Subject: New shopping trolley for our supermarkets

Hello,

We run mid-sized supermarkets and want our own wire shopping trolley with a coin lock, for one week's family shop. We need about 50,000 a year. We aim to pay no more than 60 euros each, ex works.

The basket should hold at least 80 litres and carry 90 kg without a lasting bend. No opening in it may be wider than 35 mm, or small packs fall out. Empty, the trolley should weigh no more than 20 kg. The handle should be 850 to 1,100 mm above the floor. Shoppers must be able to turn on the spot and move sideways to a shelf.

Our checkout lanes are 800 mm wide, and the trolley must pass whichever way its wheels point. The parking bays are 3.5 m long and must take ten trolleys pushed together in a row. A trolley pulled out of the row must be ready to fill with no further step.

The trolleys stand outdoors, in rain and frost, and are washed with a hose. Customers also run them into kerbs, fully loaded, at walking pace and from any side. That should not leave them bent.

The lock must take a one-euro coin (23.25 x 2.33 mm) and chain each trolley to the next one in the row. Shoppers get the same coin back on return. 10 and 20 cent coins must not release it, and a trolley's own key must not release its own coin. Returning the key should take no more than 20 N. People do tug at chained trolleys, so the chain and lock must stand a pull of 400 N.

Please send us a proposal.

Kind regards,
Store Equipment Purchasing

**Design reasoning**

**Ten in 3.5 metres**

The parking bay decides the layout. A trolley of this volume is about a metre long, so ten with closed backs would need some 10 m. Each basket must therefore enter the one ahead, at a pitch of no more than about 270 mm.

I taper the basket by 3.7° a side and let its floor rise by 4.5°. At a pitch of 230 mm the entering basket is 230 × tan 3.7° = 15 mm narrower on each side, against 10 mm for mesh and belt. Its floor is 18 mm higher, against 8 mm for two layers of wire. The hard stop comes where the front run of the bearer under the floor meets the next basket's sill: 110 + 104 mm between centres, plus the radii, is about 225 mm. Ten trolleys take 1.03 + 9 × 0.23 = 3.1 m.

The back has to open. I hang a gate from the top rod of the rear frame. The frame leans so that the sill stands 104 mm ahead of the hinge, and the gate's own weight keeps it on its buffers. A spring would add a part and do nothing more. The next trolley's nose lifts the gate, and the turned-up wire ends slide along its rim.

The volume is about 0.465 × 0.785 × 0.257 m = 94 litres.

**A chassis with an open back**

A closed frame round all four wheels would be stiffer. But the next trolley's front feet would stop at its rear bar, 801 mm from the front feet, and ten trolleys would need over 8 m. I use two arched legs instead, splayed by 8° and joined only at the front and under the floor. When nested, their planes lie 230 × sin 8° = 32 mm apart, which leaves 14 mm between legs 18 mm wide. The price is a springy rear track.

The legs are 36 x 18 x 2 mm flat oval tube in S235. With 1,000 N of goods, each leg carries 500 N, centred about 550 mm ahead of its rear foot on an 809 mm span. At the front bearer crossing the moment is 340 N × 438 mm = 149 Nm. Over 1,257 mm³ that gives 119 MPa. Solid round bar of the same section modulus would be 23 mm thick and add about 5 kg, taking the trolley past 20 kg.

All four castors swivel; fixed rear wheels would steer well but would not go sideways to a shelf. I buy 125 mm castors rated at 100 kg, with an M12 stem. With both rear wheels swung out, the width is 2 × (261 + 36 + 62.5) = 719 mm.

Each stem screws into a weld nut under a 4 mm foot plate. I estimate 160 Nm there when a full trolley meets a kerb at 1 m/s. So the nut is welded all round with a 2.5 mm fillet, which sees about 250 MPa in its throat. The plastic buffer ring is chamfered to clear that weld.

**The basket**

The mesh is 4 mm S355 wire, with cross wires 30.2 mm apart at the lower belt. A pitch of 34.7 mm, which spreads to 38 mm at the rim, would still meet the 35 mm limit and save three wires. But I estimate up to 320 MPa in a cross wire at 1,100 N, a quarter over the 90 kg, and the wider pitch would raise that to about 370, over the yield of 355.

The top corners set two more places. At the rim the cross wires stand 33.1 mm apart, but the last one stands 4.6 mm further forward. An even pitch would leave about 38 mm between it and the nose's wires. This leaves about 33 there, and 33.1 + 4.6 - 4 = 33.7 mm behind it. The gate's wires are 29 mm apart, but the outermost stand 32 mm from their neighbours. An even pitch would leave about 36 mm beside them at the top, and this leaves about 33.

Two rim wires of 7 and 6 mm lie on each other, and two 6 mm belts run below. They make the side walls deep beams that carry the overhanging nose.

Two 3 mm S355MC rails stand on a 12 mm bearer and carry the lower belt. Basket and chassis are plated separately. Welding them together afterwards would burn off the zinc. Instead, each rail has wings that are clinched over the belt and a tail that is clinched round the rear frame. The wings' bend radius of 2.5 mm is less than the sheet's thickness, and plain S355 could crack there, so the rails are of the cold-forming grade.

The price aim settles the finish. Stainless steel at roughly 3 euros more per kilo, on some 13 kg of steel, would add 39 of the 60 euros. So the steelwork is zinc plated, and only small parts inside the lock are stainless.

**Handle and lock**

Each handle arm is one 7 mm rod, looped round the bar and welded outside rim and belts, with one strand as a diagonal brace. The bar is a 20 x 1.5 mm steel tube in a 25 mm PVC sleeve, with its centre 966 mm above the floor.

A coin box would keep the coin, so I use a drawer that hands it back. The drawer has a fixed stroke, and the coin's front edge pushes two levers that hook into the neighbour's key. A euro moves their pads 1.2 mm, which swings the hooks out about 3.3 mm and clear of the key. A 20 cent coin is 1 mm smaller, moves the pads 0.2 mm and leaves the hooks in.

A blocker then follows the key out and holds the levers open, and their teeth lock the drawer. A returning key pushes the blocker back against two springs: 2 × 0.31 N/mm × 15.8 mm = 9.8 N, plus friction. The hooks drop in and the drawer springs out.

I size the chain's load path for 500 N. The pull acts 21 mm below the bar's axis and twists the lock with 10.5 Nm. A 10 mm peg through both walls of the tube stops it turning. The chain's end link lies inside the casing round a screw boss, at 500 / (6 × 3) = 28 MPa. The chain has 11 links: by my estimate 144 mm of reach, where the neighbour's lock needs 105 and the trolley's own lock 160.

The works rise 14° toward the nose. That lifts the neighbour's key over the gate's hinge guard and lets water run out of the drawer's opening.

**Making 50,000 a year**

Rods and mesh wires are bent on a CNC wire bender. Every cross wire is narrower than the one behind it, which only changes the program. Mesh crossings are resistance welded in a jig; rims and chassis are MIG welded. Legs are bent over a mandrel, then trimmed level. Rails, feet and keys are stamped.

Bumpers, caps, guards and the lock's shells are injection moulded, which asks for draft and even walls. The drawer is die cast in zinc, and levers and blocker are pressed and sintered, so each has one flat outline. Castors, chain, nuts, screws, pins and rivets are bought.

**Order of assembly**

1. Weld the basket, the gate and the chassis, and plate each on its own.
2. Lay the basket on the rails, slide its sill under their tails, and clinch wings and tails.
3. Clip on the buffers, hang the gate, close its eyes and fit the hinge guards.
4. Screw in the castors with their rings; press on rim strips and bumpers.
5. Fit the bar and its end caps, then screw the lock round the bar with the chain's end link inside.

**Check against the brief**

- Volume, 80 litres: met, about 94.
- 90 kg: to be tested. The cross wires have little margin at 1,100 N. The bearer's stress has still to be worked out, as the goods' centre lies ahead of both its runs.
- Openings, 35 mm: met. Most stay within 32 mm, and the widest, at the top corners, are about 34. That leaves the weld jig 35 - 33.7 = 1.3 mm, to be gauged on the first baskets.
- Mass, 20 kg: about 16.5 kg by estimate, which leaves 3.5 kg for the stronger legs and bearer; to be weighed with them.
- Handle height, 850 to 1,100 mm: met, 966 mm.
- Turning and moving sideways: met, with four swivel castors.
- 800 mm lane: met, 719 mm at worst.
- Ten in 3.5 m: met, 3.1 m.
- Ready when pulled out: the gate falls shut by its weight; to be tested in a row.
- Kerbs: head-on and backwards, to be tested. Sideways, I expect a miss: 200 N spreads the rear wheels by an estimated 47 mm, and a loaded trolley can take a set. That is the price of the open back. I expect the 12 mm bearer to yield before the legs, so both must become stiffer and stronger before release, still nest, and pass this blow in a test. That will add mass, and a stiffer chassis can load the castors' nuts beyond the 160 Nm above, so their welds must be checked again.
- Rain, frost and washing: to be tested.
- Coins: the geometry takes a euro and refuses 10 and 20 cents. The own key falls short of its lock by the estimate above; check both on samples.
- Key force, 20 N: about 10 N plus friction, to be tested.
- 400 N tug: missed so far. In a row the chain pulls about 25° off the key and bends its blade at the lock's mouth, 48 mm from the rivet: 400 × sin 25° × 48 / (12 × 3² / 6) = 451 MPa, over the yield of 355. The blade and its slot must become thicker, and the whole load path then be tested.
- 60 euros: not costed; parts, plating and labour have to be priced before release. Plated steel, bought castors and one-piece bent arms serve it.

Two more points stay open. Thrown up by hand, the gate goes right over until it meets the lock. Its hinge guards need a stop beyond the nested lift but short of upright, so that it falls shut and can't strike hands on the bar. This need is missed so far, and the stop's strength and place have to be worked out. A lug on a guard would stand some 20 mm from the hinge, so a hand that pushes with 50 N at the gate's lower end, 325 mm out, would load it with 50 × 325 / 20 = 810 N, and the guards are PA6 and only clipped on. Whether the stop survives a hard throw is to be tested. The chain needs links 7 mm wide inside, so buying must find a supplier.

The model below doesn't yet have the gate's stop, the stronger legs and bearer or the thicker key blade. All three hold up its release.

design.py (build123d, millimetres) builds the pieces and their assembly, and ends with product, the parts list, where each made piece names the folder of its shop programs. Its other words: bodies: what moves as one, the first standing still; joins: how the copies of a body hold; joints: a tree, each at 0 in the pose drawn; after: joints that move first; holds_by: the pair that keeps a setting, or hand, or load; lifts_off: kept on by its weight, or free to be pulled out; stops: copies that meet at the end of a range; followers: pushed along until they touch; rolls: how it runs on the floor; springs: their two ends; order: each copy with the way it comes from, and how far; show: about six seconds of the product at work; set: formed after fitting; comes_out: pulls right out; slack: loose by nature, but captive; along: threaded on before the wire is fixed; prop: only held or worked on; carries: the load of its use; yearly: how many are made in a year; spec: the ratings, loads, sizes and flows of such a product. Part 1 of 2:

FILE: design.py
"""Nesting wire shopping trolley, 94 litres, with a coin lock. The nose points to +x; the shopper's right is -y."""
from math import acos, atan2, cos, degrees, radians, sin, sqrt, tan

from build123d import *


# Basket. Walls and floor are given by the middle of the cross wires.
HALF_WIDTH, TAPER, FLARE = 253.5, 3.7, 2  # at x = 0 on the upper belt; the walls close toward the nose and open upward, to nest
NOSE_X, CORNER_R = 635, 66
FLOOR_Z, FLOOR_RISE, RIM_RISE = 628, 4.5, -1.6
MESH_D, BELT_D, RIM_D, MESH_R, END_CHAMFER = 4, 6, 7, 6, 0.5
RIM_STEP = 6.5  # the two rim wires lie on each other
LOWER_BELT, UPPER_BELT, TOP_RIM = (658, FLOOR_RISE), (867, RIM_RISE), (911, RIM_RISE)  # height at x = 0, slope
UNDER_RIM = (TOP_RIM[0] - RIM_STEP, RIM_RISE)
HOOP_ENDS = {LOWER_BELT: -120, UPPER_BELT: -216, UNDER_RIM: -203, TOP_RIM: -234}
SKIN = MESH_D / 2 + BELT_D  # from the wall to the outside of belts and rim
CROSS_WIRES, CROSS_LOW, CROSS_HIGH = 24, (-79, 30.2), (-158, 33.1)  # first x and pitch, on the lower belt and on the rim
CROSS_LAST = 4.6  # the last one stands so much further forward on the rim, which narrows the openings at the nose's top corners
LONG_EACH_SIDE, LONG_FRONT_PITCH, LONG_REAR_PITCH, LONG_R = 7, 24, 31.5, 8
CORNER_WIRE_AT = 180  # the outermost long wires, along the belts from the middle of the nose
SIDE_LAP, FRONT_LAP = 1.5, 3  # uprights end this far past the middle of the lower rim
SET_DOWN = 0.04  # crossing wires sink this far into each other at the weld
FRAME_D, FRAME_R, FRAME_FOOT_X, FRAME_SEAM = 8, 12, -104, 0.4  # the seam in the sill is closed by a butt weld
HINGE_X, HINGE_Z = -208, 936

# Handle
BAR_X, BAR_Z, BAR_TILT = -311, 966, 11
ARM_D, ARM_LOOP_R, ARM_R, ARM_HOOK_R = 7, 13.8, 18, 10.5
ARM_UPPER, ARM_LOWER, ARM_DROP, ARM_TOE = 138, 80, 88, 22  # straights from the bar, then down and toward the rear frame
ARM_DROP_ANGLE, ARM_TOE_ANGLE, BRACE, BRACE_ANGLE, BRACE_HOOK = 71, 15, 352, 57, 33
TUBE_D, TUBE_WALL, PLUG_D = 20, 1.5, 16.5  # steel tube inside the sleeve
GRIP_D, GRIP_BORE, GRIP_HOLES = 25, 20.4, (5, 11)  # its bore, and its holes for screws and peg
CAP_R, CAP_TOP, CAP_BOTTOM, CAP_WALL, CAP_GAP, CAP_EDGE = 20, 75, 44, 2.4, 3.8, 4
COLLAR_D, COLLAR_END = 29, 25
PLATE_TIP = 69  # the plate's tip is squared off for the mould's gate
TUBE_END, GRIP_END, CAP_SCREW_AT, SCREW_PILOT, SCREW_CLEAR = 2.5, 8, 19.5, 2.8, 3.8  # along the bar from the arm

# Gate: down from the hinge, and half widths
GATE_D, ROD_D, GATE_WIRES, GATE_PITCH, GATE_TOP, LOOP_TOP = 4, 5, 7, 29, 24, 10
GATE_SPREAD = 3  # the outermost wires stand so much further out, which narrows the openings at the gate's top corners
GUARD_R, GUARD_RISE, GUARD_WALL, GUARD_Y, GUARD_WIDTH = 15, 5.5, 2.5, 267.2, 14  # its round stands so far above the hinge rod
GUARD_NOSE = [(-GUARD_RISE - GUARD_R, 8, 16), (-1, 24.5, 1.5), (5.5, 20, 2), (8, 11, 4), (8, -6, 3)]
HOOD_R, HOOD_WIDE, HOOD_ARC, GUARD_RIM, GUARD_RECESS, GUARD_HOLE = 18, 4, (152, 316), 2, 1.2, (-3.5, -8, 2.5)  # the lip along its inner side; the panel in its outer cheek
GUARD_TURN, GUARD_HUB_D, GUARD_HUB, CLIP_R, CLIP_LIP = 40, 14, 3.8, 6, 0.6  # slant of its slots, spacer against the frame's corner, clip
GATE_RODS = {"top": (RIM_D, GUARD_Y, [29]), "middle": (ROD_D, 253, [146]), "low": (ROD_D, 242, [296, 325])}
EYE_R, EYE_Y, EYE_WRAP, EYE_OPEN = 7, GUARD_Y - GUARD_WIDTH / 2, 270, 180  # the eyes lie inside the guards
SIDE_END_Y, TOE_AT, TOE_LONG, TOE_ANGLE = 237, 331.5, 13, 80  # in a row, the raised toes pass under the next trolley's gate
SKID_AT, SKID_LONG, SKID_ANGLE = 327.5, 10, 35  # the wires' ends turn up, to ride over the next trolley's bumpers and rim
BUFFER_LONG, BUFFER_WALL, BUFFER_TONGUE, BUFFER_Y = 32, 1.5, 21, 4 * LONG_REAR_PITCH  # it straddles the fourth long wire
GATE_NESTED, GATE_OVER = 66, 215.5  # lifted by the next trolley; thrown right back onto the lock

# Rim guards
STRIP_D, STRIP_SLIT, STRIP_X = 10.5, 6, -131
BUMPER_X, BUMPER_Y, BUMPER_DEEP, BUMPER_WALL = 498, 128, 37, 2.5
RAMP_WIDE, RAMP_LONG, RAMP_ANGLE, LEAD_IN, LEAD_ANGLE = 3, 98, 18, 1.5, 20  # a ledge rises along the inner wall and fades into the corner; the top is bevelled where the strip ends
CATCH_SLOPE, CATCH_ROOM = 25, 0.3  # the hook's face slopes, so that it also draws in under a lower rim that is welded low
CATCH_TIP = -RIM_STEP - (BELT_D / 2 + CATCH_ROOM) / cos(radians(CATCH_SLOPE))
BARBS, BARB_LONG = [(0.8, -2.3, 0.8, 3.4, 0), (3, CATCH_TIP, 0.5, 4.2, CATCH_SLOPE)], 10  # reach, tip, land, lead-in and slope: a catch under the top rim, and a hook under the middle of the lower rim

# Chassis
LEG_DEEP, LEG_WIDE, LEG_WALL, LEG_R = 36, 18, 2, 90  # flat oval tube; its wall
REAR_FOOT, FRONT_FOOT, KNEES_X = (-283, 261), (518, 148), (-110, 134)
FOOT_END, FOOT_T = [(18.5, -17, 4), (32, 0, 20), (18.5, 17, 4)], 4  # a round plate with two flats
NUT_AF, NUT_HIGH, NUT_PILOT, NUT_PILOT_HIGH, FOOT_HOLE = 19, 8.75, 14.8, 1.25, 15  # DIN 929 M12 weld nut for the castor, inside the buffer ring
NUT_BEAD = 2.5  # leg of the fillet weld round each nut
TIE_D, TIE_UP, TIE_END = 8, 45, 38
BEARER_D, BEARER_R, BEARER_HALF = 12, 18, 150
BEARER_X, BEARER_SIDE_X = (-58, 110), (-57, 65)  # its two runs under the floor; the ends of its runs under the rails
RAIL_T, RAIL_R, RAIL_Z, JOGGLE_ANGLE = 3, 3, -0.5, 28  # sheet, bends, and the middle of the web
RAIL_TOP, RAIL_SOLE, RAIL_NOTCH = -BELT_D / 2, -35.9, -13  # it carries the lower belt and stands on the bearer
TAB_X, TAB_NECK, TAB_HEAD, TAB_ROOT, TAB_TOP, WING_R, WING_LONG = 100, 8, 9, -0.5, 12, 2.5, 4  # half widths; its wings are clinched over the belt
TAIL_X, TAIL_IN, TAIL_Y, HOOK_X, HOOK_R, HOOK_WRAP = -95, 2.5, (-22.3, -6), -108, 8.5, 100  # the tail steps in over the sill, and is clinched round the rear frame
TAB_SIDE = [(TAB_NECK, RAIL_NOTCH, 1.5), (TAB_NECK, -RAIL_TOP, 1), (TAB_HEAD, -RAIL_TOP, 0), (TAB_HEAD, TAB_TOP, 0)]
RAIL_BACK = [(HOOK_X, TAIL_Y[1], 0), (TAIL_X + 4, TAIL_Y[1], 10), (-66, RAIL_TOP, 10)]
RAIL_NECK = [(72, RAIL_TOP, 6), (82, RAIL_NOTCH, 3), *((TAB_X + s * x, y, r) for s in (-1, 1) for x, y, r in TAB_SIDE[::-s]), (117, RAIL_NOTCH, 3), (126, RAIL_TOP, 2)]
RAIL_NOSE = [(133, RAIL_TOP, 2), (133, -16, 10), (123, -25, 10), (73, -25, 10), (59, RAIL_SOLE, 3), (34, RAIL_SOLE, 1.5), (34, -30, 3)]
RAIL_HEEL = [(-30, -30, 3), (-30, RAIL_SOLE, 1.5), (-55, RAIL_SOLE, 1.5), (-59, -32, 3), (-102.2, -32, 2), (-102.2, TAIL_Y[0], 1.5), (HOOK_X, TAIL_Y[0], 0)]

# Castors
WHEEL_D, WHEEL_W, CASTOR_H, TRAIL, FORK_T, AXLE_D = 125, 30, 155, 36, 2.5, 8
HEAD_D, HEAD_H, STEM_D, STEM_L, STEM_AF = 48, 8, 12, 15, 17  # swivel head, M12 stem and its hexagon
FORK_W, FORK_HUB_W, FORK_CORNER, FORK_EDGE, FORK_SKIRT, FORK_NOSE_R = 53, 46, 17, 6, 32, 15  # wide at the crown and at the axle
RING_D, RING_HIGH, RING_T = 62, 14.5, 3
SWIVELS = {"rear right": 113, "rear left": 82, "front right": 175, "front left": 220}  # the way each wheel trails

# Coin lock: x along the works and z up from the bar. The works rise toward the nose, so that the next trolley's key passes over the gate's hinge.
LOCK_Y, LOCK_RISE, LOCK_REAR, LOCK_FRONT, LOCK_HALF, LOCK_HIGH = -252, 14, -26, 49, 26.4, 20
LOCK_WALL, LOCK_CORNERS, LOCK_EDGE, LOCK_DRAFT, NECK = 2, (8, 12), 4, 2, 4  # rear and front corners, seen from above
LOCK_TOP, LOCK_CHIN = [(-18, 23, 20), (20.5, 14, 85), (48, -3, 18)], 6  # its side view: round behind, crowned, and a round nose
FLUTES, FLUTE_FIRST, FLUTE_PITCH, FLUTE_D, FLUTE_DEEP, FLUTE_LONG = 4, 17, 6, 16, 1, 58  # degrees about the crown's centre
RECESS_X, RECESS_HALF = 46, 12  # the nose is set back round the key slot
ROOF, CHAMBER, WORKS_T, PLAY, RIB_T, CLAMP_GAP = -17, 4.4, 4, 0.2, 1.3, 0.3  # the works' room, its pieces and ribs; the gap that lets the casing grip the bar
REAR_SCREW, FRONT_SCREW, BOSS_D = (-18, 19.6), (39, 10), 7  # for 3.5 tapping screws
SADDLE_X, SADDLE_HIGH, HEAD_ROOM = (-11.5, 34), 4.5, 8  # the last clears the right cap screw
PEG_D, PEG_HOLE, PEG_END, PEG_ROOT = 10, 10.3, 11, 1  # it ends so far above the bar's axis; its root's radius
COIN_D, COIN_T = 23.25, 2.33  # one euro
POCKET_X, POCKET_D, POCKET_DEEP, FINGER_D, THUMB_T, THUMB_WIDE, THUMB_HIGH = -12.2, 23.6, 2.6, 12, 2.5, 24, 8  # the drawer as pushed home
DRAWER_REAR, DRAWER_FRONT, DRAWER_HALF, DRAWER_STROKE = -29, 43.5, 16.2, 26.2
PRONG_Y, LUG_X, LUG_Y, NOTCH_X, NOTCH_Y = (14, 18.4), (12, 15), 24, (13.7, 21.5), 16  # its two prongs, their lugs, and the notches for the levers' teeth
NOTCH_RAKE, DRAWER_DRAFT, POCKET_DRAFT = 1.5, 1.5, 3  # the notch's rear wall follows the tooth, which leaves more metal beside the lug
DRAWER_MOUTH = [(-1, PRONG_Y[0], 1), (-1, 7, 0.5), (-3, 5.5, 0.5)]  # lets the coin's edge reach the levers
PIVOT, PIVOT_D, PIVOT_HOLE, PIVOT_SLOT, PIVOT_LONG, PIVOT_SUNK, LEVER_TURN = (3.5, 10.3), 3, 2.97, 3.8, 12, 5.2, 5  # steel pins, held at both ends and kept down by the bar
TOOTH, TOOTH_HIGH, TOOTH_LEAN = (20, PRONG_Y[0] - 2 * PLAY), 1.9, 15  # its face leans, so that it draws freely out of the notch
PAD_X, SEAT_X, LEVER_STOP = -1.95, 1.5, 7.5  # the pads stand where only a coin of 22.9 or more frees the key
LEVER = [(PAD_X, 0.9, 0.4), (SEAT_X, 0.9, 0.4), (SEAT_X, 4.8, 0.4), (6.5, LEVER_STOP, 2), (22.3, LEVER_STOP, 0.3), (23.5, 6.3, 0.5), (30.2, 6.3, 0.3), (29.6, 3.7, 0.3), (32, 3.7, 0.5),
         (34, 6.8, 1), (34, 9.5, 1), (TOOTH[0] + TOOTH_HIGH * tan(radians(TOOTH_LEAN)), TOOTH[1] - TOOTH_HIGH, 0.3), (*TOOTH, 0.3), (15.5, TOOTH[1], 0.5), (14, 12, 1), (6, TOOTH[1], 4), (0.1, TOOTH[1], 3.3),
         (0.1, 8, 3), (PAD_X, 3.5, 2)]  # as it lies on a key: coin pad, spring seat, hook, tooth, hub
BLOCKER_FRONT, BLOCKER_LONG, BLOCKER_STROKE, BLOCKER_HEAD, BLOCKER_FORK, GUIDE_X = 34.5, 18.5, 11, 4, 4.5, (8, 22)
LEVER_COIL, LEVER_SPRING_Y, DRAWER_COIL, DRAWER_SEAT = (3.6, 0.4), 2.5, (3.8, 0.3), (40, 22.1)  # springs: outside and wire, and their places
ANCHOR_D = 6  # the chain's end link lies inside the casing, round the boss of the right rear screw
RIVET_D, RIVET_HOLE, RIVET_HEAD, RIVET_ROLL, RIVET_BORE = 5, 5.2, (9, 1.5), (7.5, 1), 3.5
CHAIN_D, CHAIN_P, CHAIN_W, CHAIN_N = 3, 16, 13, 10
KEY_T, KEY_W, KEY_TAIL, KEY_LONG, KEY_TWIST = 3, 12, 13, 70, 24
KEY_NOTCH = [(0, 3, 1), (2, 6, 1.5), (6, 6, 0.5), (5.4, 3.3, 1), (10.5, 3.3, 1.5), (12.5, 6, 1.5), (28, 6, 3), (32, KEY_TAIL / 2, 3)]  # from the tip: back, half width, radius
KEY_GRIP = [(-10, 5, 15, 3), (-5, 10.5, 18, 2), (1, 15, 21, 1), (9, 17, 23, 0), (18, 15, 21.5, 0), (28, 13.5, 20, 0), (36, 15, 22, 0), (42, 17.5, 25, 0)]  # down from the rivet, thick, wide, middle
KEY_RIBS, RIB_D, RIB_LONG, RIB_OUT = [19, 23, 27, 31], 3, 13, 6.4
KEY_HOLES, CREVICE_D = [14, 27], 10.5

ABOVE, BELOW = (Align.CENTER, Align.CENTER, Align.MIN), (Align.CENTER, Align.CENTER, Align.MAX)
SIDES = (-1, 1)


def slope(angle):
    return tan(radians(angle))


def polar(length, angle):
    return Vector(length, 0).rotate(Axis.Z, angle)


def trace(corners, close=False):
    """Straights and tangent arcs through corners (x, y, radius) or (x, y, z, radius)."""
    points, runs = [Vector(*at) for *at, _ in corners], []
    for i, (p, (*_, r)) in enumerate(zip(points, corners)):
        if not r or not close and i in (0, len(points) - 1):
            runs.append((p, None, p))
            continue
        before, after = (p - points[i - 1]).normalized(), (points[(i + 1) % len(points)] - p).normalized()
        reach = r * slope(before.get_angle(after) / 2)
        a, b = p - before * reach, p + after * reach
        runs.append((a, Edge.make_tangent_arc(a, before, b), b))
    edges = []
    for (_, arc, end), (start, _, _) in zip(runs, runs[1:] + runs[:close]):
        edges += [arc] * bool(arc) + ([Edge.make_line(end, start)] if (start - end).length > 1e-5 else [])
    return Wire(edges)


def outline(corners):
    face = Face(trace(corners, close=True))
    return face if face.normal_at().Z > 0 else Face(trace(corners[::-1], close=True))


def laid_flat(points, radius):
    """A wire that is bent in one plane: its place, and its corners about the first bend."""
    plane = Plane(points[1], x_dir=points[0] - points[1], z_dir=(points[0] - points[1]).cross(points[2] - points[1]))
    return plane.location, [(*tuple(plane.to_local_coords(p))[:2], radius) for p in points]


def bent(corners, d, butted=False):
    """Round wire along corners, its ends chamfered unless they are butt welded."""
    start, ahead = (Vector(*at) for *at, _ in corners[:2])
    with BuildPart() as wire:
        with BuildSketch(Plane(start, x_dir=(0, 0, 1) if start.Z == ahead.Z else (0, 1, 0), z_dir=ahead - start)):
            Circle(d / 2)
        sweep(path=trace(corners))
        if not butted:
            chamfer(wire.faces().filter_by(GeomType.PLANE).edges(), END_CHAMFER)
    return wire.part


def other_side(p):
    return Vector(p.X, -p.Y, p.Z)


def across(half):
    """Corners of a symmetric wire, from those of its left half."""
    return [*half, *map(other_side, half[::-1])]


# ---------------------------------------------------------------- basket
WALL_NORMAL = Vector(slope(TAPER), 1, -slope(FLARE))
FLOOR_NORMAL = Vector(-slope(FLOOR_RISE), 0, 1).normalized()
LONG_LEVEL = SET_DOWN - MESH_D  # layers under the floor: long wires, bearer, legs
BEARER_LEVEL = LONG_LEVEL - (MESH_D + BEARER_D) / 2
LEG_LEVEL = BEARER_LEVEL - (BEARER_D + LEG_DEEP) / 2


def on_wall(x, z, out=0):
    """A point of the left wall, or so far outside it."""
    return Vector(x, HALF_WIDTH - x * slope(TAPER) + (z - UPPER_BELT[0]) * slope(FLARE) + out * WALL_NORMAL.length, z)


def on_level(level, x, out=0):
    return on_wall(x, level[0] + x * slope(level[1]), out)


def on_floor(x, y, up=0):
    return Vector(x, y, FLOOR_Z + x * slope(FLOOR_RISE) + up / FLOOR_NORMAL.Z)


def round_basket(level, rear, out=0):
    """A U along both walls and round the nose, open behind."""
    return laid_flat(across([on_level(level, rear, out), on_level(level, NOSE_X + out, out)]), CORNER_R + out)


def hoop(level):
    d = RIM_D if level == TOP_RIM else BELT_D
    return *round_basket(level, HOOP_ENDS[level], SKIN - d / 2), d


def station(level, first, run, from_middle=False):
    """Where an upright crosses a belt, so far along it."""
    place, corners = round_basket(level, first, SET_DOWN)
    path = trace(corners)
    return (place * Pos(path @ (0.5 * from_middle + run / path.length))).position


def upright(low, high, up, lap):
    """Top and foot of an upright through two stations."""
    way = (high - low).normalized()
    return high + way * lap, low - way * ((low - on_floor(0, 0, up)).dot(FLOOR_NORMAL) / way.dot(FLOOR_NORMAL))


def cross_wire(number):
    """Down one wall, across the floor and up the other; each is narrower than the one behind it."""
    low, high = (station(level, x, pitch * (number - 1) + more * (number == CROSS_WIRES)) for level, (x, pitch), more in ((LOWER_BELT, CROSS_LOW, 0), (UNDER_RIM, CROSS_HIGH, CROSS_LAST)))
    return laid_flat(across(upright(low, high, 0, SIDE_LAP)), MESH_R)


def long_wire(number):
    """From the sill along the floor and up the nose, counted from the middle."""
    pitch = CORNER_WIRE_AT / LONG_EACH_SIDE if abs(number) == LONG_EACH_SIDE else LONG_FRONT_PITCH
    top, foot = upright(*(station(level, 0, -number * pitch, True) for level in (LOWER_BELT, UNDER_RIM)), LONG_LEVEL, FRONT_LAP)
    return laid_flat([on_floor(FRAME_FOOT_X - FRAME_D / 2, number * LONG_REAR_PITCH, LONG_LEVEL), foot, top], LONG_R)


SILL = on_floor(FRAME_FOOT_X, 0, LONG_LEVEL + (MESH_D + FRAME_D) / 2)  # the rear frame's lower run; its upper run is the hinge rod
HINGE = Vector(HINGE_X, 0, HINGE_Z)
REAR_FRAME = laid_flat(across([SILL + (0, FRAME_SEAM / 2, 0), *(on_wall(p.X, p.Z, SKIN + FRAME_D / 2) for p in (SILL, HINGE))]), FRAME_R)


def make_cross_wire(number):
    return bent(cross_wire(number)[1], MESH_D)


def make_long_wire(number=0):
    return bent(long_wire(number)[1], MESH_D)


def make_hoop(level):
    return bent(*hoop(level)[1:])


def make_rear_frame():
    return bent(REAR_FRAME[1], FRAME_D, butted=True)


# ---------------------------------------------------------------- handle
BAR = on_wall(BAR_X, BAR_Z, SKIN + ARM_D / 2)  # where the bar's axis meets the left arm
ARM_FORWARD = on_wall(BAR_X + 1, BAR_Z - slope(BAR_TILT), SKIN + ARM_D / 2) - BAR
ARM_PLACES = [Plane(other_side(BAR), other_side(ARM_FORWARD), other_side(WALL_NORMAL)).location, Plane(BAR, ARM_FORWARD, -WALL_NORMAL).location]
CAP_PLACES = [Plane((BAR_X, s * BAR.Y, BAR_Z), (1, 0, -slope(BAR_TILT)), (0, s, 0)).location for s in SIDES]
ARM_PLANE = Plane(CAP_PLACES[0].inverse() * ARM_PLACES[0])  # as the right end cap sees it
BAR_PLACE = Location((BAR_X, 0, BAR_Z), (0, BAR_TILT, 0))

def arm_corners():
    """From the free toe behind the rear frame, round the bar, and down the brace to its hook on the lower belt."""
    knee, elbow = Vector(ARM_LOWER, -ARM_LOOP_R), Vector(ARM_UPPER, ARM_LOOP_R)
    heel = knee + polar(ARM_DROP, BAR_TILT - ARM_DROP_ANGLE)
    foot = elbow + polar(BRACE, BAR_TILT - BRACE_ANGLE)
    turn = foot + polar(2 * ARM_HOOK_R, BAR_TILT - BRACE_ANGLE - 90)
    points = [(heel + polar(ARM_TOE, BAR_TILT - ARM_TOE_ANGLE), 0), (heel, ARM_HOOK_R), (knee, ARM_R), *((Vector(-ARM_LOOP_R, s * ARM_LOOP_R), ARM_LOOP_R) for s in SIDES),
              (elbow, ARM_R), (foot, ARM_HOOK_R), (turn, ARM_HOOK_R), (turn - polar(BRACE_HOOK, BAR_TILT - BRACE_ANGLE), 0)]
    return [(p.X, p.Y, r) for p, r in points]


def make_handle_arm():
    return bent(arm_corners(), ARM_D)


TOP_TILT = BAR_TILT + LOCK_RISE  # between the arms and the lock's works
CAP_SCREWS = [s * (BAR.Y - CAP_SCREW_AT) for s in SIDES]
BAR_HOLES = [*((y, 0, True) for y in CAP_SCREWS), (LOCK_Y, -TOP_TILT, False)]  # along the bar, turned about it, and whether for a screw or the lock's peg


def bar_tube(d, bore, half, screw_hole, peg_hole):
    with BuildPart() as tube:
        with BuildSketch(Plane.XZ):
            Circle(d / 2)
            Circle(bore / 2, mode=Mode.SUBTRACT)
        extrude(amount=half, both=True)
        for y, turn, screw in BAR_HOLES:
            with Locations(Location((0, y), (0, turn, 0))):
                if screw:
                    Cylinder(screw_hole / 2, d, align=BELOW, mode=Mode.SUBTRACT)
                else:
                    Hole(peg_hole / 2)
    return tube.part


def make_handle_tube():
    return bar_tube(TUBE_D, TUBE_D - 2 * TUBE_WALL, BAR.Y + TUBE_END, SCREW_PILOT, PEG_HOLE)

def make_handle_sleeve():
    return bar_tube(GRIP_D, GRIP_BORE, BAR.Y - GRIP_END, *GRIP_HOLES)


def cap_slab(radius, low, high, edge=0, longer=0, draft=1):
    """The end cap's outline, drafted along the bar, between two planes parallel to the arm."""
    reach = 20
    grow = reach * slope(draft)
    with BuildPart() as slab:
        for z, r, front in ((-reach, radius + grow, longer + 1.5 * grow), (reach, radius - grow, longer - 1.5 * grow)):
            middle, rake = (CAP_TOP + CAP_BOTTOM) / 2 + front, (CAP_TOP - CAP_BOTTOM) / 2 * r / CAP_R
            with BuildSketch(Plane.XY.offset(z)):
                add(outline([(middle - rake, -r, 0), (middle + rake, r, 0), (-r, r, r), (-r, -r, r)]))
        loft()
        split(bisect_by=ARM_PLANE.offset(low), keep=Keep.TOP)
        split(bisect_by=ARM_PLANE.offset(high), keep=Keep.BOTTOM)
        if edge:
            fillet(slab.faces().sort_by(Axis.Z)[-1].edges().sort_by(Axis.X)[:-1], edge)
    return slab.part


def cap_room():
    return cap_slab(CAP_R - CAP_WALL, -2 * (CAP_GAP + CAP_WALL), CAP_GAP, CAP_EDGE - CAP_WALL, longer=10)


def handed(part, side, about=Plane.XZ):
    return part if side < 0 else mirror(part, about)


def make_end_cap(side, drilled=True):
    """A shell over the arm's loop, with a plug that enters the handle tube."""
    with BuildPart() as cap:
        add(cap_slab(CAP_R, -CAP_GAP - CAP_WALL, CAP_GAP + CAP_WALL, CAP_EDGE))
        add(cap_room(), mode=Mode.SUBTRACT)
        with BuildSketch(Plane.XY.offset(CAP_GAP + 1)):
            Circle(PLUG_D / 2)
            Circle(PLUG_D / 2 - 2, mode=Mode.SUBTRACT)
        extrude(amount=-COLLAR_END - CAP_GAP - 1, taper=0.6)
        if drilled:
            with Locations(Plane.XZ * Pos(0, -CAP_SCREW_AT)):
                Cylinder(SCREW_PILOT / 2, TUBE_D / 2, align=ABOVE, mode=Mode.SUBTRACT)
    return handed(cap.part, side)


def make_cap_plate(side, drilled=True):
    """Closes the end cap from inside; its collar takes the sleeve."""
    with BuildPart() as plate:
        add(cap_slab(CAP_R - CAP_WALL - 0.15, -CAP_GAP - CAP_WALL, -CAP_GAP))
        split(bisect_by=Plane.YZ.offset(PLATE_TIP), keep=Keep.BOTTOM)
        with BuildSketch(Plane.XZ):
            Polygon((0, -CAP_GAP - CAP_WALL / 2), (COLLAR_D / 2, -CAP_GAP - CAP_WALL / 2), (COLLAR_D / 2 - 0.25, -COLLAR_END), (0, -COLLAR_END), align=None)
        revolve(axis=Axis.Z)
        with BuildSketch(Plane.XZ):
            Polygon((0, 0), (TUBE_D / 2 + 0.15, 0), (TUBE_D / 2 + 0.25, 0.3 - GRIP_END), (GRIP_D / 2 + 0.15, 0.3 - GRIP_END), (GRIP_D / 2 + 0.35, -COLLAR_END), (0, -COLLAR_END), align=None)
        revolve(axis=Axis.Z, mode=Mode.SUBTRACT)
        if drilled:
            with Locations(Plane.XZ * Pos(0, -CAP_SCREW_AT)):
                Cylinder(SCREW_CLEAR / 2, COLLAR_D, align=ABOVE, mode=Mode.SUBTRACT)
    return handed(plate.part, side)


# ---------------------------------------------------------------- gate: x down from the hinge, y to the left, z forward
SILL_DOWN = (SILL - HINGE).length
HEEL = Vector(SKID_AT - MESH_R * slope(SKID_ANGLE / 2), MESH_R)  # middle of the bend with which a wire lies on the buffer
HEEL_OFF = MESH_R + GATE_D / 2 + FRAME_D / 2 + BUFFER_WALL - 0.05
GATE_LEAN = degrees(atan2(SILL.X - HINGE_X, HINGE_Z - SILL.Z) - atan2(HEEL.Y, HEEL.X) + acos((SILL_DOWN**2 + HEEL.length**2 - HEEL_OFF**2) / (2 * SILL_DOWN * HEEL.length)))
GATE = Location(HINGE, (0, 90 - GATE_LEAN, 0))
SIDE_BACK = (ROD_D - GATE_D) / 2  # wires and side wires lie flush behind the rods
TOE = polar(TOE_LONG, TOE_ANGLE)  # the loop's two ends are bent forward under the low rod
LOOP_LEG = [(TOE_AT + TOE.X, TOE.Y, 0), (TOE_AT, 0, MESH_R), (LOOP_TOP, 0, GATE_PITCH / 2)]
GATE_LOOP = [(x, s * GATE_PITCH / 2, z, r) for s in SIDES for x, z, r in LOOP_LEG[::-s]]
SKID = polar(SKID_LONG, SKID_ANGLE)
GATE_WIRE = [(GATE_TOP, 0, 0, 0), (SKID_AT, 0, 0, MESH_R), (SKID_AT + SKID.X, 0, SKID.Y, 0)]


def gate_rod(which):
    d, half, _ = GATE_RODS[which]
    return [(0, -half, 0), (0, half, 0)], d


def gate_side_corners(wrap=EYE_WRAP):
    """A skid, a straight, a neck, and an eye round the hinge rod in three equal turns."""
    rise = EYE_R + SIDE_BACK
    neck = degrees(atan2(sqrt(4 * EYE_R**2 - rise**2), rise))
    first = Vector(sqrt(4 * EYE_R**2 - rise**2) - EYE_R * slope(neck / 2), -SIDE_BACK)
    turns = [polar(EYE_R / cos(radians(wrap / 6)), 90 - neck + wrap * (k + 0.5) / 3) for k in range(3)]
    return [(SKID_AT + SKID.X, SKID.Y - SIDE_BACK, 0), (SKID_AT, -SIDE_BACK, EYE_R), *((p.X, p.Y, EYE_R) for p in (first, *turns)),
            (*tuple(polar(EYE_R, 90 - neck + wrap) + polar(1 + EYE_R * radians(EYE_WRAP - wrap), 180 - neck + wrap))[:2], 0)]


def make_gate_wire():
    return bent(GATE_WIRE, GATE_D)


def make_gate_loop():
    return bent(GATE_LOOP, GATE_D)


def make_gate_rod(which):
    return bent(*gate_rod(which))


def make_gate_side():
    return bent(gate_side_corners(), ROD_D)


def rod_place(d, down):
    return Vector(down, 0, (GATE_D + d) / 2 - SET_DOWN)


GUARD = GATE * Rot(0, GUARD_TURN, 0)
GUARD_CLIP = rod_place(RIM_D, *GATE_RODS["top"][2]).rotate(Axis.X, -90).rotate(Axis.Z, GUARD_TURN)


def guard_room():
    """Between the cheeks: it follows the roof, and is open toward the gate."""
    far, r, ((top, brow, brow_r), (*nose, _)) = 4 * GUARD_R, GUARD_R - GUARD_WALL, GUARD_NOSE[:2]
    roof = (Vector(nose) - (top, brow)).normalized()
    knee = Vector(top + GUARD_WALL, brow - GUARD_WALL * slope(roof.get_angle(Vector(0, 1)) / 2))
    end = knee + roof * far
    with BuildPart() as room:
        extrude(outline([(far, -r - 2, 0), (knee.X, -r, r - 0.5), (knee.X, knee.Y, brow_r - GUARD_WALL), (end.X, end.Y, 0), (far, end.Y + 1, 0)]), amount=GUARD_WIDTH)
        with BuildSketch(Plane.XZ):
            ends = [(x, GUARD_WALL + 0.3 - x * slope(0.6)) for x in (top, far)]
            Polygon(*ends, *((x, GUARD_WIDTH - z) for x, z in ends[::-1]), align=None)
        extrude(amount=far, both=True, mode=Mode.INTERSECT)
    return room.part


def make_hinge_guard(side):
    """A hood over the eye that rides on the hinge rod, clips on the gate's top rod and turns with the gate. x along its slots, y forward, z inward."""
    cheek, step = outline([(3, -GUARD_R, GUARD_R - 2), (-GUARD_RISE - GUARD_R, -GUARD_R, GUARD_R), *GUARD_NOSE]), Plane.XY.offset(GUARD_WIDTH - HOOD_WIDE)
    clip, (*hole, hole_d) = GUARD_CLIP, GUARD_HOLE
    with BuildPart() as guard:
        extrude(step * cheek, amount=HOOD_WIDE - GUARD_WIDTH, taper=1)
        with BuildSketch(step):
            with Locations((-GUARD_RISE, 0)):
                Circle(HOOD_R)
                Polygon((0, 0), *(polar(2 * HOOD_R, turn) for turn in (HOOD_ARC[0], sum(HOOD_ARC) / 2, HOOD_ARC[1])), align=None, mode=Mode.INTERSECT)
            add(cheek)
        extrude(amount=HOOD_WIDE, taper=1)
        with BuildSketch(Plane.XY.offset(GUARD_WALL + 0.5)):  # a tongue along the gate's side wire
            add(outline([(3, 4, 0), (clip.X + CLIP_R - 1, clip.Y - CLIP_R, 1), (clip.X + CLIP_R - 1, clip.Y + CLIP_R, 1), (clip.X - CLIP_R, clip.Y + CLIP_R, CLIP_R),
                         (clip.X - CLIP_R, clip.Y - CLIP_R / 2, 2), (3, 14, 0)]))
        extrude(amount=-GUARD_WALL - 0.5, taper=1)
        with BuildSketch():
            add(cheek)
            offset(amount=-GUARD_RIM)
        extrude(amount=GUARD_RECESS, taper=3, mode=Mode.SUBTRACT)
        with BuildSketch(Plane.XY.offset(GUARD_RECESS)):
            Circle(GUARD_HUB_D / 2 - 0.4)
        extrude(amount=-GUARD_HUB - GUARD_RECESS, taper=1)
        add(guard_room(), mode=Mode.SUBTRACT)
        with BuildSketch(Plane.XY.offset(GUARD_WIDTH / 2)):
            SlotArc(Edge.make_line((0, 0), (GUARD_R, 0)), FRAME_D + 0.7)
        extrude(amount=GUARD_WIDTH, both=True, taper=-0.6, mode=Mode.SUBTRACT)
        with BuildSketch(Plane.XY.offset(GUARD_WALL + 0.5)):
            with Locations(clip):
                Circle(RIM_D / 2)
                Rectangle(RIM_D, RIM_D - 2 * CLIP_LIP, align=(Align.MIN, Align.CENTER))
        extrude(amount=-GUARD_WIDTH, taper=-0.6, mode=Mode.SUBTRACT)
        with Locations((*hole, GUARD_WIDTH)):
            Hole(hole_d / 2, HOOD_WIDE)
    return handed(guard.part, -side)


def buffer_slot():
    with BuildPart() as slot:
        with BuildSketch(Plane.XZ.offset(FRAME_D / 2 - 1)):
            Rectangle(3 * BUFFER_TONGUE, MESH_D + 2)
        extrude(amount=BUFFER_LONG + FRAME_D, taper=-1)
    return slot.part


def make_gate_buffer():
    """A clip on the sill, which the gate falls against; a long wire in its slot keeps it from sliding. x forward, y up, z along the sill."""
    r = FRAME_D / 2
    with BuildPart() as buffer:
        with BuildSketch():
            Circle(r + BUFFER_WALL)
            Polygon((0, 0), (0, -r - BUFFER_WALL), (BUFFER_TONGUE, -r - BUFFER_WALL), (BUFFER_TONGUE, 0.5 - r), (r + 1.2, 0.5 - r), (r + 1.2, 0), align=None)
        extrude(amount=BUFFER_LONG / 2, taper=0.6)
        with BuildSketch():
            Circle(r)
            Rectangle(FRAME_D, FRAME_D - 1.2, align=(Align.MAX, Align.CENTER))
        extrude(amount=BUFFER_LONG / 2, taper=-0.6, mode=Mode.SUBTRACT)
        mirror(about=Plane.XY)
        add(buffer_slot(), mode=Mode.SUBTRACT)
    return buffer.part


# ---------------------------------------------------------------- rim guards
RIM_OUT = SKIN - RIM_D / 2
STRIP_ENDS = [on_level(TOP_RIM, x, RIM_OUT) for x in (STRIP_X, BUMPER_X - 0.5)]
STRIP_LONG = (STRIP_ENDS[1] - STRIP_ENDS[0]).length


def make_rim_strip():
    with BuildPart() as strip:
        with BuildSketch():
            Circle(STRIP_D / 2)
            Circle(RIM_D / 2, mode=Mode.SUBTRACT)
            Rectangle(STRIP_D, STRIP_SLIT, align=(Align.MAX, Align.CENTER), mode=Mode.SUBTRACT)
        extrude(amount=STRIP_LONG)
    return strip.part


BUMPER_CORNER = on_level(TOP_RIM, NOSE_X + RIM_OUT, RIM_OUT)
BUMPER_PLACES = [Location((BUMPER_CORNER.X, s * BUMPER_CORNER.Y, BUMPER_CORNER.Z), (0, -RIM_RISE, 0)) for s in SIDES]
BUMPER_TAIL = (BUMPER_PLACES[0].inverse() * Pos(other_side(on_level(TOP_RIM, BUMPER_X, RIM_OUT)))).position
BUMPER_PATH = [(BUMPER_TAIL.X, BUMPER_TAIL.Y, 0), (0, 0, CORNER_R + RIM_OUT), (0, BUMPER_CORNER.Y - BUMPER_Y, 0)]
BUMPER_ENDS = [Plane(BUMPER_TAIL, x_dir=Vector(0, 0, 1).cross(BUMPER_TAIL), z_dir=BUMPER_TAIL), Plane((*BUMPER_PATH[2][:2], 0), x_dir=(1, 0, 0), z_dir=(0, -1, 0))]  # x outward, y up


def rising(z, angle):
    """A plane that rises forward from the bumper's tail."""
    return Plane(BUMPER_TAIL + (0, 0, z), z_dir=(-slope(angle), 0, 1))


def bumper_sweep(grow, deep):
    """The channel over the rim, grown by so much. Its inner wall leans in with the uprights, and steps in under the ramp."""
    inner, outer, top = RIM_OUT + MESH_D / 2 + 0.1 + grow, RIM_D / 2 + 0.05 + grow, RIM_D / 2 + grow
    with BuildPart() as body:
        with BuildSketch(BUMPER_ENDS[0]):
            add(outline([(-inner - deep * slope(3), -deep, 0), (outer + deep * slope(1), -deep, 0), (outer - top * slope(1), top, 1.5 + grow), (-inner + top * slope(3), top, 1.5 + grow)]))
        sweep(path=trace(BUMPER_PATH))
        with BuildSketch(BUMPER_ENDS[0]):
            add(outline([(-inner - RAMP_WIDE - deep * slope(3), -deep, 0), (-inner / 2, -deep, 0), (-inner / 2, top - BUMPER_WALL, 0), (-inner - RAMP_WIDE, top - BUMPER_WALL, 0.5 + grow)]))
        ledge = extrude(amount=RAMP_LONG, dir=-BUMPER_TAIL.normalized(), mode=Mode.PRIVATE)
        add(ledge.split(rising(grow - BUMPER_DEEP, RAMP_ANGLE), Keep.BOTTOM))
    return body.part


def make_corner_bumper(side):
    with BuildPart() as bumper:
        add(bumper_sweep(BUMPER_WALL, BUMPER_DEEP))
        add(bumper_sweep(0, BUMPER_DEEP + 1), mode=Mode.SUBTRACT)
        split(bisect_by=rising(RIM_D / 2 + BUMPER_WALL - LEAD_IN, LEAD_ANGLE), keep=Keep.BOTTOM)
        for end, way in zip(BUMPER_ENDS, SIDES):  # at each end a barb catches under each rim wire
            with BuildSketch(end):
                for reach, tip, land, lead, angle in BARBS:
                    Polygon((RIM_D / 2 - reach, tip - land), (RIM_D / 2 + 0.6, tip - lead), (RIM_D / 2 + 0.6, tip + (reach + 0.6) * slope(angle)), (RIM_D / 2 - reach, tip), align=None)
            extrude(amount=BARB_LONG, dir=end.z_dir * way)
    return handed(bumper.part, side)


# ---------------------------------------------------------------- chassis
FOOT_TOP = CASTOR_H + NUT_HIGH + FOOT_T
LEG_RUN = Vector(FRONT_FOOT) - Vector(REAR_FOOT)
LEG_SPLAY = degrees(atan2(-LEG_RUN.Y, LEG_RUN.X))
LEG_PLACES = [Pos(REAR_FOOT[0], s * REAR_FOOT[1], FOOT_TOP) * Rot(0, 0, -s * LEG_SPLAY) * Rot(90, 0, 0) for s in SIDES]
KNEES = [Vector((x - REAR_FOOT[0]) / cos(radians(LEG_SPLAY)), on_floor(x, 0, LEG_LEVEL).Z - FOOT_TOP) for x in KNEES_X]
LEG_SLOPES = [KNEES[0].normalized(), (KNEES[1] - (LEG_RUN.length, 0)).normalized()]  # up from the rear and the front foot
LEG_SPARE = 20  # cut off at each mitre
LEG = [(p.X, p.Y, LEG_R) for p in (LEG_SLOPES[0] * -LEG_SPARE, *KNEES, Vector(LEG_RUN.length, 0) - LEG_SLOPES[1] * LEG_SPARE)]
FEET = [(x, s * y) for x, y in (REAR_FOOT, FRONT_FOOT) for s in SIDES]
TIE_CORNER = Vector(LEG_RUN.length, 0) + LEG_SLOPES[1] * TIE_UP + LEG_SLOPES[1].rotate(Axis.Z, 90) * ((LEG_DEEP + TIE_D) / 2 + 0.05)
TIE = laid_flat(across([(LEG_PLACES[1] * Pos(TIE_CORNER + LEG_SLOPES[1] * up)).position for up in (TIE_END, 0)]), 1.5 * TIE_D)


def make_leg():
    """Flat oval tube, mitred level at both feet."""
    with BuildPart() as leg:
        with BuildSketch(Plane((*LEG[0][:2], 0), x_dir=LEG_SLOPES[0].rotate(Axis.Z, 90), z_dir=LEG_SLOPES[0])):
            SlotOverall(LEG_DEEP, LEG_WIDE)
            SlotOverall(LEG_DEEP - 2 * LEG_WALL, LEG_WIDE - 2 * LEG_WALL, mode=Mode.SUBTRACT)
        sweep(path=trace(LEG))
        split(bisect_by=Plane.ZX, keep=Keep.TOP)
    return leg.part


FOOT = [(s * x, s * y, r) for s in SIDES for x, y, r in FOOT_END]
FOOT_PLACES = [Location((x, y, FOOT_TOP - FOOT_T), (0, 0, LEG_SPLAY if y < 0 else -LEG_SPLAY)) for x, y in FEET]


def make_foot():
    with BuildPart() as foot:
        extrude(outline(FOOT), amount=FOOT_T)
        Hole(FOOT_HOLE / 2)
    return foot.part


def make_weld_nut():
    with BuildPart() as nut:
        with BuildSketch():
            RegularPolygon(NUT_AF / 2, 6, major_radius=False)
        extrude(amount=-NUT_HIGH)
        Cylinder(NUT_PILOT / 2, NUT_PILOT_HIGH, align=ABOVE)
        Hole(STEM_D / 2)
    return nut.part


def make_front_tie():
    return bent(TIE[1], TIE_D)


# The rail's origin lies in the lower belt; x runs along it, y up the wall, and z out of the right wall.
RAIL_AT, RAIL_WAY = on_level(LOWER_BELT, 0, SKIN - BELT_D / 2), on_level(LOWER_BELT, 1) - on_level(LOWER_BELT, 0)
RAIL_PLACES = [Plane(other_side(RAIL_AT), other_side(RAIL_WAY), other_side(WALL_NORMAL)).location, Plane(RAIL_AT, RAIL_WAY, -WALL_NORMAL).location]
TAB_Z, TAIL_Z = (BELT_D + RAIL_T) / 2, RAIL_Z - TAIL_IN
JOGGLE_REACH = (RAIL_R + RAIL_T / 2) * slope(JOGGLE_ANGLE / 2)
TAB_JOGGLE = [TAB_ROOT - JOGGLE_REACH - rise / slope(JOGGLE_ANGLE) for rise in (TAB_Z - RAIL_Z, 0)]  # y of its two corners
TAIL_JOGGLE = [TAIL_X - JOGGLE_REACH - rise / slope(JOGGLE_ANGLE) for rise in (0, TAIL_IN)]  # x of its two corners
CLINCH_CORNER = 2


def bearer():
    """One hoop, butt welded behind: it runs twice across under the floor, lies on both legs, and carries the rails on its sides."""
    sides = [(RAIL_PLACES[0] * Pos(x, RAIL_SOLE - BEARER_D / 2, RAIL_Z)).position for x in BEARER_SIDE_X]
    (rear, front), level = BEARER_X, lambda x, y: on_floor(x, y, BEARER_LEVEL)
    return laid_flat(across([level(rear, FRAME_SEAM / 2), level(rear, BEARER_HALF), *(level(p.X, -p.Y) for p in sides), level(front, BEARER_HALF)]), BEARER_R)


def make_bearer():
    return bent(bearer()[1], BEARER_D, butted=True)

def folded(plane, line, wide):
    """A band of the rail's sheet about a line of corners."""
    with BuildPart() as band:
        with BuildSketch(plane):
            for half in (Side.LEFT, Side.RIGHT):
                face = Face(trace(line).offset_2d(RAIL_T / 2, side=half))
                add(face if face.normal_at().Z > 0 else -face)
        extrude(amount=wide)
    return band.part


def clinch_length(r, wrap, straight):
    return (r + RAIL_T / 2) * radians(wrap) + straight


def clinch(wide, r, wrap, straight, closed):
    """A lug that starts along x and is closed toward z; it is flat until the basket is on."""
    with BuildPart() as lug:
        if closed:
            corner = Vector((r + RAIL_T / 2) * slope(wrap / 2), 0)
            tip = corner + polar(corner.X + straight, wrap)
            add(folded(Plane.XZ.offset(-wide / 2), [(0, 0, 0), (corner.X, 0, r + RAIL_T / 2), (tip.X, tip.Y, 0)], wide))
        else:
            tip = Vector(clinch_length(r, wrap, straight), 0)
            Box(tip.X, wide, RAIL_T, align=(Align.MIN, Align.CENTER, Align.CENTER))
        fillet([e for s in SIDES for e in lug.edges().sort_by_distance((tip.X, s * wide / 2, tip.Y)) if (e.center() - (tip.X, s * wide / 2, tip.Y)).length < 0.01], CLINCH_CORNER)
    return lug.part


WING, HOOK = (WING_R, 90, WING_LONG), (HOOK_R, HOOK_WRAP, CLINCH_CORNER + 0.5)

def make_rail(side, closed=True):
    """Stands on the bearer on two feet. Its tail holds the basket's sill down, its nose carries the belt, and its tab keeps the belt on it."""
    r, (low, high), tab_half = RAIL_R + RAIL_T / 2, TAIL_Y, TAB_NECK + 2
    with BuildPart() as rail:
        add(folded(Plane.XZ, [(TAB_X - tab_half, RAIL_Z, 0), (TAIL_JOGGLE[0], RAIL_Z, r), (TAIL_JOGGLE[1], TAIL_Z, r), (HOOK_X, TAIL_Z, 0)], -RAIL_SOLE))
        add(folded(Plane.ZY.offset(-TAB_X - tab_half), [(RAIL_Z, RAIL_SOLE, 0), (RAIL_Z, TAB_JOGGLE[0], r), (TAB_Z, TAB_JOGGLE[1], r), (TAB_Z, TAB_TOP, 0)], 2 * tab_half))
        with Locations((TAB_X + tab_half, 0, RAIL_Z)):
            Box(RAIL_NOSE[0][0] - TAB_X, -RAIL_SOLE, RAIL_T, align=(Align.MIN, Align.MAX, Align.CENTER))
        extrude(outline([*RAIL_BACK, *RAIL_NECK, *RAIL_NOSE, *RAIL_HEEL]), amount=3 * RAIL_T, both=True, mode=Mode.INTERSECT)
        with Locations(*(Plane((TAB_X + s * TAB_HEAD, (TAB_TOP - RAIL_TOP) / 2, TAB_Z), (s, 0, 0), (0, 0, -1)) for s in SIDES)):
            add(clinch(TAB_TOP + RAIL_TOP, *WING, closed))
        with Locations(Plane((HOOK_X, (low + high) / 2, TAIL_Z), (-1, 0, 0), (0, 0, 1))):
            add(clinch(high - low, *HOOK, closed))
    return handed(rail.part, side, Plane.XY)


# ---------------------------------------------------------------- castors: the origin is the head's seat, the wheel trails to +x
AXLE = Vector(TRAIL, 0, WHEEL_D / 2 - CASTOR_H)
CROWN = -HEAD_H - 0.2
RING_TOP, RING_BORE = NUT_HIGH - 0.5, NUT_AF / sqrt(3) + 0.2


def make_buffer_ring():
    """Turns loose round the weld nut, between the foot and the castor's head; its bore is chamfered to clear the nut's weld."""
    r, head, top, relief = RING_D / 2, HEAD_D / 2, RING_TOP, NUT_BEAD + 0.5
    with BuildPart() as ring:
        with BuildSketch(Plane.XZ):
            add(outline([(RING_BORE, 0, 0), (RING_BORE + 2.4, 0, 0), (RING_BORE + 2.8, top - RING_T, 1), (head + 0.5, top - RING_T, 1), (head + 1.2, top - 6.5, 1), (r - 3, top - 8, 1),
                         (r - 2.8, top - RING_HIGH, 0), (r, top - RING_HIGH, 0.8), (r - 0.3, top - 5.5, 3), (head + 4, top - 4.5, 1), (head + 3.5, top, 3), (RING_BORE + relief, top, 0),
                         (RING_BORE + 0.2, top - relief, 0)]))
        revolve(axis=Axis.Z)
    return ring.part


def make_castor_head():
    with BuildPart() as head:
        Cylinder(HEAD_D / 2, HEAD_H, align=BELOW)
        fillet(head.edges().sort_by(Axis.Z)[-1], 3)
        Cylinder(STEM_D / 2, -CROWN + FORK_T + 2, align=BELOW)
        with BuildSketch(Plane.XY.offset(CROWN - FORK_T - 0.2)):
            RegularPolygon(STEM_AF / 2, 6, major_radius=False)
        extrude(amount=-5)
        Cylinder(STEM_D / 2, STEM_L, align=ABOVE)
        chamfer(head.edges().sort_by(Axis.Z)[-1], 1)
    return head.part


def fork_body(inset):
    """A pressed hood, square in front; its cheeks close in toward the axle."""
    half, hub, top = FORK_W / 2 - inset, FORK_HUB_W / 2 - inset, CROWN - inset
    side = [(hub, -CASTOR_H, 0), (hub, AXLE.Z + FORK_NOSE_R, 40), (half, -FORK_SKIRT, 40), (half, top, 0)]
    with BuildPart() as body:
        with BuildSketch(Plane.XY.offset(top)):
            add(outline([(WHEEL_D, -half, 0), (WHEEL_D, half, 0), (-half, half, FORK_CORNER - inset), (-half, -half, FORK_CORNER - inset)]))
        extrude(amount=-CASTOR_H)
        fillet(body.edges().group_by(Axis.Z)[-1].sort_by(Axis.X)[:-1], FORK_EDGE - inset)
        with BuildSketch(Plane.YZ):
            add(outline([*side, *((-y, z, r) for y, z, r in side[::-1])]))
        extrude(amount=WHEEL_D, both=True, mode=Mode.INTERSECT)
    return body.part


def make_castor_fork():
    half = FORK_W / 2
    with BuildPart() as fork:
        with BuildSketch(Plane.XZ):
            Polygon((-half - 1, CROWN + 1), (-half - 1, -FORK_SKIRT), (half - 2, CROWN + 1), align=None)
            with Locations((TRAIL, AXLE.Z)):
                Circle(FORK_NOSE_R)
            with Locations((FORK_CORNER + 6 - half, -FORK_SKIRT - 8)):
                Circle(FORK_CORNER)
            make_hull()
        extrude(amount=half + 1, both=True)
        add(fork_body(0), mode=Mode.INTERSECT)
        add(fork_body(FORK_T), mode=Mode.SUBTRACT)
        Hole(STEM_D / 2 + 0.1, depth=FORK_T - CROWN + 1)
        with Locations(Location(AXLE, (90, 0, 0))):
            Cylinder(AXLE_D * 0.7, FORK_HUB_W + 4)  # the axle's heads
            Cylinder(AXLE_D, FORK_HUB_W - 2 * FORK_T, mode=Mode.SUBTRACT)
            Cylinder(AXLE_D / 2, FORK_HUB_W)
    return fork.part


def make_castor_wheel():
    """Tread, rim and thread guards, about the axle."""
    r, w, hub = WHEEL_D / 2, WHEEL_W / 2, FORK_HUB_W / 2 - FORK_T - 0.2
    half = [(AXLE_D / 2 + 0.1, hub, 0), (12, hub, 3), (29, w - 1, 3), (31, w - 6, 0), (41, w - 6, 0), (42, w, 1), (49, w, 0), (50, w - 1, 0), (51, w, 0), (r, w, 10)]
    with BuildPart() as wheel:
        with BuildSketch():
            add(outline([*half, *((x, -y, radius) for x, y, radius in half[::-1])]))
        revolve(axis=Axis.Y)
    return wheel.part


# ---------------------------------------------------------------- coin lock
# The drawer carries the coin's edge against the levers' pads. Its stroke is fixed, so only a coin of full size lifts their hooks out of the key.
# Each lever's tooth then stands in the drawer's notch; the blocker follows the key out and keeps it there until a key pushes the blocker back.
LOCK = Location((BAR_X, LOCK_Y, BAR_Z), (0, -LOCK_RISE, 0))
DECK = ROOF - CHAMBER  # what drawer, levers and blocker slide on
UNDERSIDE, SKIRT, SPRING_Z = DECK - LOCK_WALL, ROOF + LOCK_WALL + CLAMP_GAP, DECK + CHAMBER / 2
LOCK_SCREWS = [(x, s * y) for x, y in (REAR_SCREW, FRONT_SCREW) for s in SIDES]
PIVOTS = [(PIVOT[0], s * PIVOT[1]) for s in SIDES]
ANCHOR_BOSS = Vector(LOCK_SCREWS[0])
COLLAR_STEP = BAR.Y - COLLAR_END + LOCK_Y  # the right collar reaches to this side of the lock's middle
GUIDE, KEY_SILL = KEY_W / 2 + PLAY, CHAMBER - KEY_T - 2 * PLAY


def mirrored(half):
    return [*half, *((x, -y, r) for x, y, r in half[::-1])]


def turned(point, lean, y):
    """Where a lever's face through a point meets the line y while the blocker holds the lever open."""
    p = (Vector(point) - Vector(PIVOT)).rotate(Axis.Z, LEVER_TURN) + PIVOT
    return p.X - (y - p.Y) * slope(LEVER_TURN + lean)


DRAWER_X = turned(TOOTH, TOOTH_LEAN, PRONG_Y[0]) - NOTCH_X[1]  # it has fallen back from home onto the teeth
DRAWER_OUT = DRAWER_STROKE + DRAWER_X
LEVER_SEAT = turned((SEAT_X, 0), 0, LEVER_SPRING_Y - LEVER_COIL[0] / 2)
LEVER_SPRING, DRAWER_SPRING = BLOCKER_FRONT - BLOCKER_HEAD - LEVER_SEAT, DRAWER_SEAT[0] - LUG_X[1] - DRAWER_X  # fitted lengths


def lock_block(inset, start, end, draft=LOCK_DRAFT):
    """The casing's outline between two heights; it is widest at the works' roof, and drafted both ways from there."""
    inset += abs(start - ROOF) * slope(draft)
    with BuildPart() as block:
        with BuildSketch(Plane.XY.offset(start)):
            add(outline(mirrored([(x, LOCK_HALF - inset, r - inset) for x, r in zip((LOCK_REAR + inset, LOCK_FRONT - inset), LOCK_CORNERS)])))
        extrude(amount=end - start, taper=draft)
    return block.part


LOCK_SIDE = [(LOCK_REAR - 3, UNDERSIDE, 0), *LOCK_TOP, (LOCK_FRONT + 2, UNDERSIDE, 0)]


def lock_shell(inset, start, end, side_view):
    """The cover's or the base's outside: the outline, cut to a side view, with round edges."""
    with BuildPart() as shell:
        add(lock_block(inset, start, end))
        with BuildSketch(Plane.XZ):
            add(outline(side_view))
            if inset:
                offset(amount=-inset)
        extrude(amount=LOCK_HALF + 1, both=True, mode=Mode.INTERSECT)
        top = [f for f in shell.faces() if f.normal_at().Z * (end - start) / abs(end - start) > 0.1]
        fillet([e for f in top for e in f.edges() if sum(e in g.edges() for g in top) == 1], LOCK_EDGE - inset)
    return shell.part


def lock_dome(inset):
    return lock_shell(inset, SKIRT, 2 * LOCK_HIGH, LOCK_SIDE)


def arch(d, start, end, legs=True):
    """A round about the bar, between two places along it; legs open it down to the cover's edge."""
    with BuildPart() as round_:
        with BuildSketch(Plane.XZ.offset(-end)):
            Circle(d / 2)
            if legs:
                Polygon((-d / 2, 0), (-d / 2 - 0.3, SKIRT), (d / 2 + 0.3, SKIRT), (d / 2, 0), align=None)
        extrude(amount=end - start)
    return round_.part


def bar_seat(legs=True):
    """The sleeve and the right collar, which the casing closes round."""
    return arch(GRIP_D, -COLLAR_STEP, LOCK_HALF + 2 * NECK, legs) + arch(COLLAR_D, -LOCK_HALF, -COLLAR_STEP, legs)
